**Kick-off: pull stud gripper for BT40 milling spindles**

A rental firm that hires out machining centres, and the spindle repairers who look after them, need a replacement gripper for the end of the drawbar. It screws into the bar, opens to let the tool's pull stud in, and closes behind its head. Hired machines see many operators, many tool changes and little care. We plan for 2,000 a year at a works cost near 70 euros.

**What it must do**
- Pull with 12 kN on tools of up to 8 kg, at up to 12,000 rpm.
- Last 500,000 tool changes, greased, among coolant mist and fine chips.
- Open by itself with the spindle upright or level.
- Push the tool at least 0.5 mm out of its taper on release.
- Pass 6 bar cleaning air through at least 12 mm² everywhere. There is no through-coolant.
- Add no more than 20 g·mm of unbalance when clamped.
- Be tightened and locked from the tool end with hand keys.

**What it must fit**
- Stud: MAS 403 P40T-1, 45 degree flank, 15 mm head, 10 mm neck, gripping datum 7 mm from its end.
- Drawbar: stroke 7 mm. M16 × 1.5 right-hand hole, 28.5 mm deep, with a 16 H7 counterbore 4 mm deep and a 5 mm air hole in its flat floor.
- Spindle, measured down from the drawbar's end face when clamped: bore 27 H7 to 21.5 mm, 29 H7 to 64 mm, then a chamber 40 mm across. The stud's end is at 41.85 mm.

We are an ordinary precision engineering firm. We do sheet work, welding, milling, turning, grinding and assembly, and have regular suppliers of castings, forgings, mouldings, heat treatment, coatings, springs and standard parts.

---

**What the brief asks of the gripper**

The drawbar's 12 kN sizes everything; an 8 kg tool adds only 78 N. The stud's 45 degree flank also pushes the jaws outward nearly as hard as they pull. The head is 15 mm and the bore round the jaws 29 mm, so jaw, lip and opening travel share 7 mm a side. Heights below run from the underside of the holder's collar, minus being toward the tool.

**Decisions**

1. **Jaws, not balls.** Eight 6 mm balls would fit round the stud. Each would press the flank with 12,000 / 8 / cos 45° = 2.1 kN, a contact pressure above 8,000 MPa, which dents hardened steel. Jaws with a matching 45 degree lip bear on about 57 mm² of projected area: 12,000 / 57 = 210 MPa.

2. **Loose jaws, not a sprung collet.** Each lip must move 2.1 mm. A one-piece finger 4 mm thick and 30 mm long would see 3 × 206,000 × 2.1 × 2 / 30² = 2,900 MPa at every change, about twice the yield of hard steel. Separate petals that rock do not bend to open.

3. **Four petals.** The corners of a jaw open least. With three, the released lips clear about 15.05 mm, under 0.05 mm a side round the head. Four clear 15.6 mm. Two saw cuts across a sleeve make four, which also suits the cost aim.

4. **A hook over a bead, not pins.** A 2 mm pin per petal would carry 3,000 / (2 × 3.14) = 480 MPa in shear and need small cross holes. Instead each petal hooks over a 19 mm bead on the holder. The flat faces overlap by 1.45 mm, about 61 mm² in all: 12,000 / 61 = 200 MPa. A heel under the bead, with 0.35 mm of play, keeps the petal from riding up.

5. **The spindle's bore closes and locks the jaws.** A closing sleeve of our own would take its wall out of the 7 mm a side. Each foot has a 45 degree ramp that rides into the 29 mm bore as the drawbar rises. Its ground land, 28.96 mm over the feet and 2.5 mm long, then stays inside, so the petals cannot open until the bar moves down.
   - The flank pushes each petal out with 3 × 0.94 = 2.8 kN, the 0.94 allowing for the arc. At 12,000 rpm its 27 g add about 0.4 kN.
   - The foot takes about 2.4 kN of this on 18.6 × 2.5 mm: 52 MPa.
   - A 26.96 mm rim on the head takes the rest in the 27 mm bore, so the thrust does not push the hook off the bead.

6. **The lip sits part-way up the petal.** The nose ends at -25, which is 6.35 mm above the clamped stud. A 7 mm stroke therefore ejects the tool by 0.65 mm. The gripping datum falls at -38.35, and below the lip the petal runs on as a skirt that carries the foot. The lip closes to 11.4 mm. At 10.4 mm it would open to only 14.8 mm and block the head.

7. **The swing.** Released, a petal opens 4.7 degrees before its back meets the 29 mm bore. The back tapers by about 4.5 degrees, so it lies along that bore. Out of the spindle it opens 6.5 degrees, until the leaning bore of its hook lies on the neck. The heads then close in on each other by 1.4 mm, so the slits are 2.5 mm wide.

8. **A garter spring opens them.** It sits 5 mm above the rocking line and presses the heads in. At 11 N of tension each petal gets 2 × 11 × sin 45° = 16 N, or 78 N·mm. Held level, a petal's weight makes about 5 N·mm, so the spring wins in any position. In its groove the coil measures 21.6 + 2 × 2.5 = 26.6 mm across, inside the 27 mm bore.

9. **Lugs keep the balance.** Four lugs on the nose, 2.3 mm wide, stand in the slits with 0.1 mm a side. At worst the four petals slip so that their shifts add up, which gives 2√2 × 27 × 0.1 = 7.6 g·mm. The whole gripper, a little over 0.2 kg, can sit 0.03 mm off centre in the largest H7 bore, which adds 6 to 7 g·mm.

10. **The joint to the drawbar.** The collar's ground top seats on the bar's end, and a 16 mm pilot centres it. An 8 mm key in the nose applies 80 N·m: 80 / (0.165 × 0.016) = 30 kN of preload, two and a half times the pull. With 40 N·m it would be only a quarter above the pull, too little once the lock screw takes its share off the collar. The key sees 80,000 / (0.19 × 8³) = 820 MPa in twist. A 6 mm key would see 1,950 MPa, and hard key steel yields near 1,000. The socket's corners leave 2.3 mm of wall in the nose. The pull makes 12,000 / 134 = 90 MPa in the 14 mm neck. At the first turns of the stem the preload makes 30,000 / 147 = 204 MPa, to which the pull adds only a part of its own 82 MPa.

11. **Locking without blocking the air.** A hollow M8 screw in the stem's tip jams on the floor of the drawbar's hole. Its 4 mm hexagon goes right through and leaves 14 mm². The holder's 5 mm bore passes both the air and the 4 mm key. At 4 N·m the greased screw pushes with at most 4 / (0.114 × 0.008) = 4.4 kN. Even if all of this and all of the pull came off the collar, 30 - 4.4 - 12 = 13.6 kN would be left to cover friction and settling.

**Making 2,000 a year**

- **Holder, 16MnCr5.** Turned from bar in two chuckings, lugs milled, socket broached. It is case hardened below the stem, so bead and nose resist wear while the thread stays tough. Then it is ground.
- **Petals, 42CrMo4 at about 52 HRC.** One sleeve is turned and slit down to two thin rings left in its bore. It is hardened and ground whole, then the rings are ground out. The four petals share one grinding of hook and lip, so they share the pull. They stay together as a set.
- **Bought:** the garter spring, 0.5 mm wire in a 2.5 mm coil, and the M8 × 10 hollow lock screw.
- There are no cables or hoses; air comes down the drawbar.

**Assembly and service**

1. Run the lock screw into the stem until it is below the tip.
2. Grease the neck, bead and hooks.
3. Lay the four petals on from the sides, between the lugs.
4. Stretch the spring over collar and rims on a cone, into its groove.
5. Squeeze the feet and see that they spring open.
6. Tighten the holder in the drawbar with the nose key on a torque wrench, through the lips, to 80 N·m.
7. Check the nose depth, then jam the lock screw with the 4 mm key, to 4 N·m.
8. Cycle the drawbar, check the depth again and measure the pull.

Worn petals are replaced as a set of four.

**Check against the brief**

| Target | Verdict |
|---|---|
| 12 kN pull, 8 kg tool | To be tested. Under static load the stem sees at most 204 + 82 = 286 MPa in tension, against a core yield of about 590, and lip and hook bear 210 MPa at most. The petal's peak stress is estimated at 520 MPa, against a yield of about 1,450 |
| 12,000 rpm | To be tested; the foot's load above includes it |
| 500,000 changes | To be tested, greased, among coolant mist and fine chips, for wear of lips, hooks and feet. Fatigue at the 0.5 mm fillets of holder and petals must be worked out before release |
| Opens upright or level | Met: about 15 times the moment of a petal's weight |
| Ejection 0.5 mm | To be tested: 0.65 mm nominal, which leaves only 0.15 mm for errors in nose depth and stroke |
| Air 12 mm² | Met once the stud has left the nose: 14 mm² at the lock screw |
| Unbalance 20 g·mm | To be tested: the plays give about 14 g·mm, and machining errors add to that |
| Fits bores and chamber | Met: 26.96 and 28.96 mm shut, about 36 mm over the feet released |
| Hand keys from the tool end | To be tested: long-shank keys reach the nose and, at 4 mm, the lock screw 54 mm up from it, and the 8 mm key bears the 80 N·m, but whether the drawbar stands still under that torque is open |
| 70 euros | Not costed. Bar stock, one sleeve for four petals, and a bought spring and screw serve it |

**Trade-offs I accept, and a joint still to be proved**

- The nose depth has no adjuster. A short drawbar needs a ground shim on the collar; a long one must itself be shortened.
- The joint's two torques are set by sum. Friction and settling take preload off so short a joint, by an amount not yet known, and the lock screw takes some more off the collar. If the joint worked loose, the stem would see the full 0 to 82 MPa at every change. The tightening torque therefore matters. Because a broken stem would let go of a turning tool, a test before release must show that the collar stays seated under the 12 kN pull, with 80 N·m on the holder and 4 N·m on the lock screw. If it doesn't, the 8 mm key leaves room up to about 95 N·m.
- There is no seal for coolant under pressure.

design.py (build123d, millimetres) builds the pieces and their assembly, and ends with product, the parts list, where each made piece names the folder of its shop programs. Its other words: bodies: what moves as one, the first standing still; joints: a tree, each at 0 in the pose drawn; flexible: thin and springy; stops: copies that meet at the end of a range; order: each copy with the way it comes from, and how far; show: about six seconds of the product at work; stands: false if it is held, hung or bolted down; mounted: what a wall, door or bench holds; comes_out: pulls right out; spins: how it spins; bends: pressed aside as the other moves; part_of: the larger machine; yearly: how many are made in a year; spec: the ratings, loads, sizes and flows of such a product; tools: tool points with their payload.

FILE: design.py
"""Four-petal pull stud gripper for a BT40 spindle: male thread, 45 degree stud.

The petals hook over a bead on the holder, and lugs on its nose keep them evenly spaced. The garter spring presses
their heads in above the bead and so spreads their feet. When the drawbar rises, the spindle's bore closes the feet
and backs each petal at rim and foot, the lips go behind the stud's head, and the pull runs through lips, hooks, bead
and stem. On the way down the nose knocks the tool loose, and air blows through lock screw and holder into the taper.
"""

import math

from build123d import *


# Holder and petal share one origin: on the axis, in the collar's underside. The petal is built closed.

# Pull stud MAS 403 P40T-1, and the drawbar that works the gripper
STUD_HEAD_D = 15
STUD_HEAD_L = 7  # from the stud's end to its gripping datum
STUD_FLANK = 45
STROKE = 7
EJECT = 0.65
PULL_N = 12000
TOOL_KG = 8
AIR_BAR = 6

# The spindle's bore has two ground steps, H7, above the chamber in which the feet open
GUIDE_BORE_D = 27  # ends 11 below the clamped collar, so that collar and rims run in it over the whole stroke
CLAMP_BORE_D = 29  # the shut feet run in it
RUN_PLAY = 0.04  # on the diameter, between ground faces

# Edges
LEAD_IN = 0.5
LEAD_ANGLE = 30
EDGE = 0.2
ROOT_R = 0.5

# Holder: its collar's ground top is tightened on the drawbar's end with 80 N m, which preloads the stem with 30 kN
STEM_D = 16  # drawbar thread M16 x 1.5, ISO 261
STEM_PITCH = 1.5
STEM_L = 26.5
PILOT_L = 3.5  # ground to h6, it centres the stem in the drawbar's 16 H7 counterbore
TIP_D = 14
TIP_L = 1.5
COLLAR_D = GUIDE_BORE_D - RUN_PLAY
COLLAR_L = 10.5
COLLAR_LEAD = 1
NECK_D = 14
BEAD_D = 19
BEAD_Z = -10.5  # the load shoulder
BEAD_L = 3
BEAD_CONE = 60  # its underside, from the axis
NOSE_D = 14
NOSE_Z = -25
LUG_D = 22  # over the lugs, one in each slit; they stay in the slits when the petals open
LUG_L = 2.2
LUG_PLAY = 0.2  # in the slit
LUG_LEAD = 0.3
LUG_ROOT_R = 2
AIR_BORE_D = 5  # right through; it also passes the lock screw's key
SOCKET_KEY = 8  # hexagon socket in the nose for the ISO 2936 key that tightens the holder
SOCKET_PLAY = 0.1
SOCKET_L = 8
SOCKET_DRILL_D = 8.2
SOCKET_DRILL_L = 11
LOCK_TAP_L = 12.5  # it ends well above the stem's first turns, which carry most of the pull
LOCK_DRILL_L = 16
DRILL_POINT = 140

# Hollow lock screw M8, its hexagon right through: it jams on the floor of the drawbar's hole, round the air bore
LOCK_D = 8
LOCK_PITCH = 1.25
LOCK_L = 10
LOCK_KEY = 4
LOCK_POINT = 0.6
LOCK_SUNK = 0.5
LOCK_TURNS = 2  # until it jams

# Petal, outside
PETAL_COUNT = 4
SLIT = 2.5
SWING = 6.5  # free; in the spindle the tapered back meets the bore at 4.7
HEAD_Z = -2.2
PETAL_L = 52
RIM_D = GUIDE_BORE_D - RUN_PLAY  # ground; it takes the stud's outward thrust off the hook
RIM_R = 0.4
GROOVE_D = 21.6
GROOVE_R = 1.3
GROOVE_Z = -7.8  # its flat lower wall
GROOVE_FLANK = 50
BACK_D = 26.5
CREASE_Z = -26
WAIST_D = 23
BLEND_R = 1
RAMP = 45
FOOT_D = CLAMP_BORE_D - RUN_PLAY
FOOT_L = 3.2
FOOT_LEAD = 0.7

# Petal, inside: a hook above the bead, a heel below it, and the lip that takes the stud
HOOK_PLAY = 0.1  # on the diameter, at the neck
HEEL_PLAY = 0.35  # along the axis, under the bead
HEEL_D = 15
HEEL_Z = -16.5
RELIEF_D = 18
POCKET_D = 16  # round the stud's head
LIP_D = 11.4  # round the stud's 10 mm neck; 15.6 when released in the spindle
LIP_L = 2
SKIRT_D = 16
MOUTH = 1.5  # clears the stud's flange

# Garter spring: wound closed; its ends are screwed together, drawn endless
WIRE_D = 0.5
COIL_D = 2.5
COILS = 120
RING_D = 23.4  # its centre line, stretched into the groove from 21.1
RING_Z = -6


def tan(degrees):
    return math.tan(math.radians(degrees))


TIP_Z = COLLAR_L + STEM_L
THREAD_Z = COLLAR_L + PILOT_L
LOCK_DRILL_D = round(LOCK_D - LOCK_PITCH, 1)
LUG_W = SLIT - LUG_PLAY
SOCKET_AF = SOCKET_KEY + SOCKET_PLAY
SOCKET_MOUTH_D = SOCKET_AF / math.cos(math.radians(30)) + EDGE  # just outside the hexagon's corners
FOOT_Z = HEAD_Z - PETAL_L
HOOK_D = NECK_D + HOOK_PLAY
SEAT_D = BEAD_D + RUN_PLAY
DATUM_Z = NOSE_Z - (STROKE - EJECT) - STUD_HEAD_L  # where the clamped stud's flank begins
LIP_Z = DATUM_Z - (STUD_HEAD_D - LIP_D) / 2 * tan(STUD_FLANK)

# A petal rocks on the two inner corners of its hook and on the upper edge of the bead's land.
HOOK_CORNER = Vector(math.sqrt((HOOK_D / 2 + LEAD_IN) ** 2 - (SLIT / 2) ** 2), SLIT / 2)
OUTWARD = Vector(1, 1).normalized()
ROCK = Axis(OUTWARD * HOOK_CORNER.dot(OUTWARD) + Vector(0, 0, BEAD_Z - LEAD_IN), OUTWARD.cross(Vector(0, 0, -1)))
OPEN = Pos(ROCK.position) * Location((0, 0, 0), ROCK.direction, -SWING) * Pos(-ROCK.position)
PETAL_ANGLES = [k * 360 / PETAL_COUNT for k in range(PETAL_COUNT)]
TOE = Pos(math.sqrt((SKIRT_D / 2 + MOUTH) ** 2 - (SLIT / 2) ** 2), SLIT / 2, FOOT_Z)  # an open petal's lowest corner
HEIGHT = -(OPEN * TOE).position.Z
GRIP = Pos(OUTWARD * (STUD_HEAD_D + LIP_D) / 4) * Pos(0, 0, (DATUM_Z + LIP_Z) / 2)  # the middle of the lip's seat


def holder_outline():
    """The outside from the nose to the tip, without the lugs. A corner is (radius, z) or (radius, z, fillet)."""
    stem, tip, collar, neck, bead, nose = (d / 2 for d in (STEM_D, TIP_D, COLLAR_D, NECK_D, BEAD_D, NOSE_D))
    land_z = BEAD_Z - BEAD_L
    return {
        "nose": (nose, NOSE_Z),
        "nose root": (nose, land_z - (bead - nose) / tan(BEAD_CONE), ROOT_R),
        "land": (bead, land_z),
        "land end": (bead, BEAD_Z - LEAD_IN),
        "shoulder": (bead - LEAD_IN, BEAD_Z),
        "neck": (neck, BEAD_Z, ROOT_R),
        "neck end": (neck, 0, ROOT_R),
        "underside": (collar - LEAD_IN, 0),
        "collar": (collar, LEAD_IN),
        "collar end": (collar, COLLAR_L - COLLAR_LEAD),
        "collar top": (collar - COLLAR_LEAD * tan(LEAD_ANGLE), COLLAR_L),
        "stem root": (stem, COLLAR_L, ROOT_R),
        "thread start": (stem, TIP_Z - TIP_L - (stem - tip) / tan(LEAD_ANGLE)),
        "tip root": (tip, TIP_Z - TIP_L),
        "tip": (tip, TIP_Z - LEAD_IN),
        "tip face": (tip - LEAD_IN, TIP_Z),
    }


def petal_back():
    """The outside from the head to the foot."""
    rim, groove, back, waist, foot = (d / 2 for d in (RIM_D, GROOVE_D, BACK_D, WAIST_D, FOOT_D))
    flank_z = GROOVE_Z + GROOVE_R * (1 + tan(GROOVE_FLANK / 2))
    land_z = FOOT_Z + FOOT_L
    return {
        "head face": (rim - EDGE, HEAD_Z),
        "rim": (rim, HEAD_Z - EDGE),
        "rim end": (rim, flank_z + (rim - groove) / tan(GROOVE_FLANK), RIM_R),
        "groove": (groove, flank_z, GROOVE_R),
        "groove end": (groove, GROOVE_Z, GROOVE_R),
        "back": (back, GROOVE_Z),
        "crease": (back, CREASE_Z),
        "waist": (waist, land_z + (foot - waist) / tan(RAMP), BLEND_R),
        "land": (foot, land_z),
        "land end": (foot, FOOT_Z + FOOT_LEAD),
        "foot face": (foot - FOOT_LEAD, FOOT_Z),
    }


def petal_bore():
    """The inside from the head to the foot. The hook's bore leans by the swing, so that it lies on the neck when open."""
    hook, seat, heel, relief, pocket, lip, skirt = (d / 2 for d in (HOOK_D, SEAT_D, HEEL_D, RELIEF_D, POCKET_D, LIP_D, SKIRT_D))
    seat_z = BEAD_Z - BEAD_L - HEEL_PLAY
    return {
        "stop": (hook + (HEAD_Z - ROCK.position.Z) * tan(SWING), HEAD_Z),
        "stop end": (hook + 2 * LEAD_IN * tan(SWING), BEAD_Z + LEAD_IN),
        "hook": (hook + LEAD_IN, BEAD_Z),
        "seat": (seat, BEAD_Z, ROOT_R),
        "seat end": (seat, seat_z, ROOT_R),
        "heel": (heel, seat_z - (seat - heel) / tan(BEAD_CONE)),
        "heel end": (heel, HEEL_Z),
        "relief": (relief, HEEL_Z - (relief - heel), BLEND_R),
        "relief end": (relief, CREASE_Z),
        "pocket": (pocket, LIP_Z + (pocket - lip) * tan(STUD_FLANK), ROOT_R),
        "lip": (lip, LIP_Z),
        "lip end": (lip, LIP_Z - LIP_L),
        "skirt": (skirt, LIP_Z - LIP_L - (skirt - lip) / tan(LEAD_ANGLE), BLEND_R),
        "skirt end": (skirt, FOOT_Z + MOUTH),
        "mouth": (skirt + MOUTH, FOOT_Z),
    }


def half_section(corners):
    with BuildSketch() as sketch:
        Polygon(*[corner[:2] for corner in corners], align=None)
        for r, z, *rounding in corners:
            if rounding:
                fillet(sketch.vertices().sort_by_distance((r, z, 0))[0], *rounding)
    return Plane.XZ * sketch.sketch


def drilled_hole(d, depth):
    """A blind hole with the drill's point, from the origin downward."""
    with BuildPart() as hole:
        revolve(half_section([(0, 0), (0, -depth - d / 2 / tan(DRILL_POINT / 2)), (d / 2, -depth), (d / 2, 0)]), Axis.Z)
    return hole.part


def make_holder():
    nose_face, tip_face = Plane(origin=(0, 0, NOSE_Z), z_dir=(0, 0, -1)), Plane.XY.offset(TIP_Z)
    socket_drill, lock_drill = drilled_hole(SOCKET_DRILL_D, SOCKET_DRILL_L), drilled_hole(LOCK_DRILL_D, LOCK_DRILL_L)
    with BuildPart() as holder:
        revolve(half_section([(0, NOSE_Z), *holder_outline().values(), (0, TIP_Z)]), Axis.Z)
        with BuildSketch(Plane.XY.offset(NOSE_Z)) as lugs:
            Circle(NOSE_D / 2)
            with PolarLocations(LUG_D / 2, PETAL_COUNT):
                Rectangle(LUG_D / 2, LUG_W, align=(Align.MAX, Align.CENTER))
            chamfer(lugs.vertices().group_by(lambda v: round(math.hypot(v.X, v.Y), 2))[-1], LUG_LEAD)
            fillet(lugs.vertices().group_by(lambda v: round(math.hypot(v.X, v.Y), 2))[0], LUG_ROOT_R)
        extrude(amount=LUG_L)
        chamfer(holder.faces().sort_by(Axis.Z)[0].edges(), EDGE)
        with Locations(nose_face):
            CounterSinkHole(AIR_BORE_D / 2, SOCKET_MOUTH_D / 2, counter_sink_angle=90)
            add(socket_drill, mode=Mode.SUBTRACT)
        with BuildSketch(nose_face):
            RegularPolygon(SOCKET_AF / 2, 6, major_radius=False)
        extrude(amount=-SOCKET_L, mode=Mode.SUBTRACT)
        with Locations(tip_face):
            add(lock_drill, mode=Mode.SUBTRACT)
            CounterSinkHole(LOCK_D / 2, LOCK_D / 2 + EDGE, LOCK_TAP_L, counter_sink_angle=90)
    return holder.part


def make_petal():
    """One quarter of a sleeve that is slit crosswise."""
    with BuildPart() as petal:
        revolve(half_section([*petal_bore().values(), *reversed(petal_back().values())]), Axis.Z, 360 / PETAL_COUNT)
        split(bisect_by=Plane.YZ.offset(SLIT / 2), keep=Keep.TOP)
        split(bisect_by=Plane.ZX.offset(SLIT / 2), keep=Keep.TOP)
    return petal.part


def make_garter_spring():
    """One coil, as a half that runs in and a half that runs out, repeated round the ring."""
    coil_r, step = (COIL_D - WIRE_D) / 2, 360 / COILS
    outer, inner = Vector(RING_D / 2 + coil_r, 0), Vector(RING_D / 2 - coil_r, 0).rotate(Axis.Z, step / 2)
    skins = []
    for start, end, way in ((outer, inner, -1), (inner, outer.rotate(Axis.Z, step), 1)):
        with BuildPart() as half:
            with BuildSketch(Plane(start)):
                Circle(WIRE_D / 2)
            revolve(axis=Axis((start + end) / 2, (start - end).cross(Vector(0, 0, way))), revolution_arc=180)
        skins.append(half.faces().sort_by(SortBy.AREA)[-1])
    return Solid(Shell([skin.rotate(Axis.Z, k * step) for k in range(COILS) for skin in skins]))


def make_lock_screw():
    with BuildPart() as screw:
        Cylinder(LOCK_D / 2, LOCK_L, align=(Align.CENTER, Align.CENTER, Align.MAX))
        chamfer(screw.edges().filter_by(GeomType.CIRCLE), LOCK_POINT)
        with BuildSketch():
            RegularPolygon(LOCK_KEY / 2, 6, major_radius=False)
        extrude(amount=-LOCK_L, mode=Mode.SUBTRACT)
    return screw.part


UPRIGHT = Pos(0, 0, HEIGHT)

if __name__ == "__main__":
    holder, petal, garter_spring, lock_screw = make_holder(), make_petal(), make_garter_spring(), make_lock_screw()
    assembly = Compound(children=[
        UPRIGHT * holder,  # Holder-1
        *[UPRIGHT * Rot(0, 0, angle) * OPEN * petal for angle in PETAL_ANGLES],  # Petal
        UPRIGHT * Pos(0, 0, RING_Z) * garter_spring,  # Garter spring-1
        UPRIGHT * Pos(0, 0, TIP_Z - LOCK_SUNK) * lock_screw,  # Lock screw-1
    ])

PETALS = [(f"petal {k}", f"Petal-{k}", angle) for k, angle in enumerate(PETAL_ANGLES, 1)]
SHUT = {joint: SWING for joint, copy, angle in PETALS}
RELEASED = {joint: 0 for joint, copy, angle in PETALS}

product = {
    "name": "BT40 four-petal pull stud gripper",
    "yearly": 2000,
    "part_of": "BT40 milling spindle",
    "stands": False,
    "mounted": ["Holder-1"],
    "pieces": {
        "Holder": {"folder": "holder", "material": "case-hardening steel 16MnCr5", "finish": "polished steel"},
        "Petal": {"folder": "petal", "material": "alloy steel 42CrMo4", "finish": "satin steel"},
        "Garter spring": {"bought": "garter spring, wire 0.5, coil 2.5, free length 60, free ring 18.6 inside, 11 N fitted",
                          "material": "spring steel", "finish": "blackened steel", "flexible": True},
        "Lock screw": {"bought": f"hollow lock screw M{LOCK_D} x {LOCK_L}, hexagon {LOCK_KEY} right through, 45H",
                       "material": "alloy steel 42CrMo4", "finish": "blackened steel",
                       "threads": [{"male": True, "d": LOCK_D, "pitch": LOCK_PITCH, "from": [0, 0, 0], "to": [0, 0, -LOCK_L]}]},
    },
    "bodies": {
        "holder": ["Holder-1", "Garter spring-1"],  # the spring rides on the four petals
        **{joint: [copy] for joint, copy, angle in PETALS},
        "lock screw": ["Lock screw-1"],
    },
    # The gripper has no drive, cable or sensor of its own: stroke, pull and rotation are the spindle's.
    # The drawbar's stroke has no fixed part here to move on, so it is no joint
    # A petal has no pin: it rocks on the bead, between two lugs; the spindle's bore shuts all four at once
    "joints": [
        *[{"name": joint, "type": "hinge", "on": "holder", "moves": joint, "range": [0, SWING],
           "at": ROCK.position.rotate(Axis.Z, angle) + UPRIGHT.position, "axis": ROCK.direction.rotate(Axis.Z, angle)}
          for joint, copy, angle in PETALS],
        {"name": "lock screw", "type": "screw", "on": "holder", "moves": "lock screw", "at": [0, 0, HEIGHT + TIP_Z],
         "axis": [0, 0, 1], "pitch": LOCK_PITCH, "comes_out": True,
         "range": [360 * (LOCK_SUNK + LOCK_L - LOCK_TAP_L) / LOCK_PITCH, 360 * (LOCK_SUNK + LOCK_L) / LOCK_PITCH]},
    ],
    # Open, the hook's bore lies on the neck; shut, its underside lies on the bead.
    # It is the stud and the spindle's bore that hold it there: a hand can squeeze the feet on until the petals meet the lugs
    "stops": [{"joint": joint, "at": end, "between": [copy, "Holder-1"]} for joint, copy, angle in PETALS for end in (0, SWING)],
    # The spring's line lies above the rocking lines: it opens the petals. As they shut they stretch it rather than bend it
    "bends": [["Garter spring-1", copy] for joint, copy, angle in PETALS],
    "spins": {"axis": [0, 0, 1], "at": [0, 0, HEIGHT]},  # it turns with the spindle, and only while shut
    "tools": [{"on": "Holder-1", "at": [0, 0, HEIGHT + DATUM_Z], "payload_kg": TOOL_KG}],  # the tool's own weight; the rated pull is under loads
    "order": [
        {"put": ["Holder-1"]},
        {"put": ["Lock screw-1"], "from": [0, 0, 1], "travel": 25},
        *[{"put": [copy], "from": OUTWARD.rotate(Axis.Z, angle), "travel": 20} for joint, copy, angle in PETALS],
        {"put": ["Garter spring-1"], "from": [0, 0, 1], "travel": 50},  # stretched over collar and rims on a cone
    ],
    "show": [
        {"move": {"lock screw": 360 * LOCK_TURNS}, "seconds": 0.8},
        {"move": SHUT, "seconds": 1.2},
        {"move": {"spin": 360}, "seconds": 1.6},
        {"move": RELEASED, "seconds": 1.2},
        {"move": SHUT, "seconds": 0.7},
        {"move": RELEASED, "seconds": 0.7},
    ],
    "spec": {
        "grams": 205,
        "mates": [["Holder-1", "M16x1.5"]],
        "flows": [{"of": "air", "bar": AIR_BAR, "in": [0, 0, HEIGHT + TIP_Z - 1], "out": [0, 0, HEIGHT + NOSE_Z + 1], "bore": LOCK_KEY}],
        "loads": [{"on": "Holder-1", "newtons": PULL_N, "way": [0, 0, -1], "at": [0, 0, HEIGHT + BEAD_Z]},
                  *[{"on": copy, "newtons": PULL_N / PETAL_COUNT, "way": [0, 0, -1], "at": (UPRIGHT * Rot(0, 0, angle) * OPEN * GRIP).position}
                    for joint, copy, angle in PETALS]],
    },
}
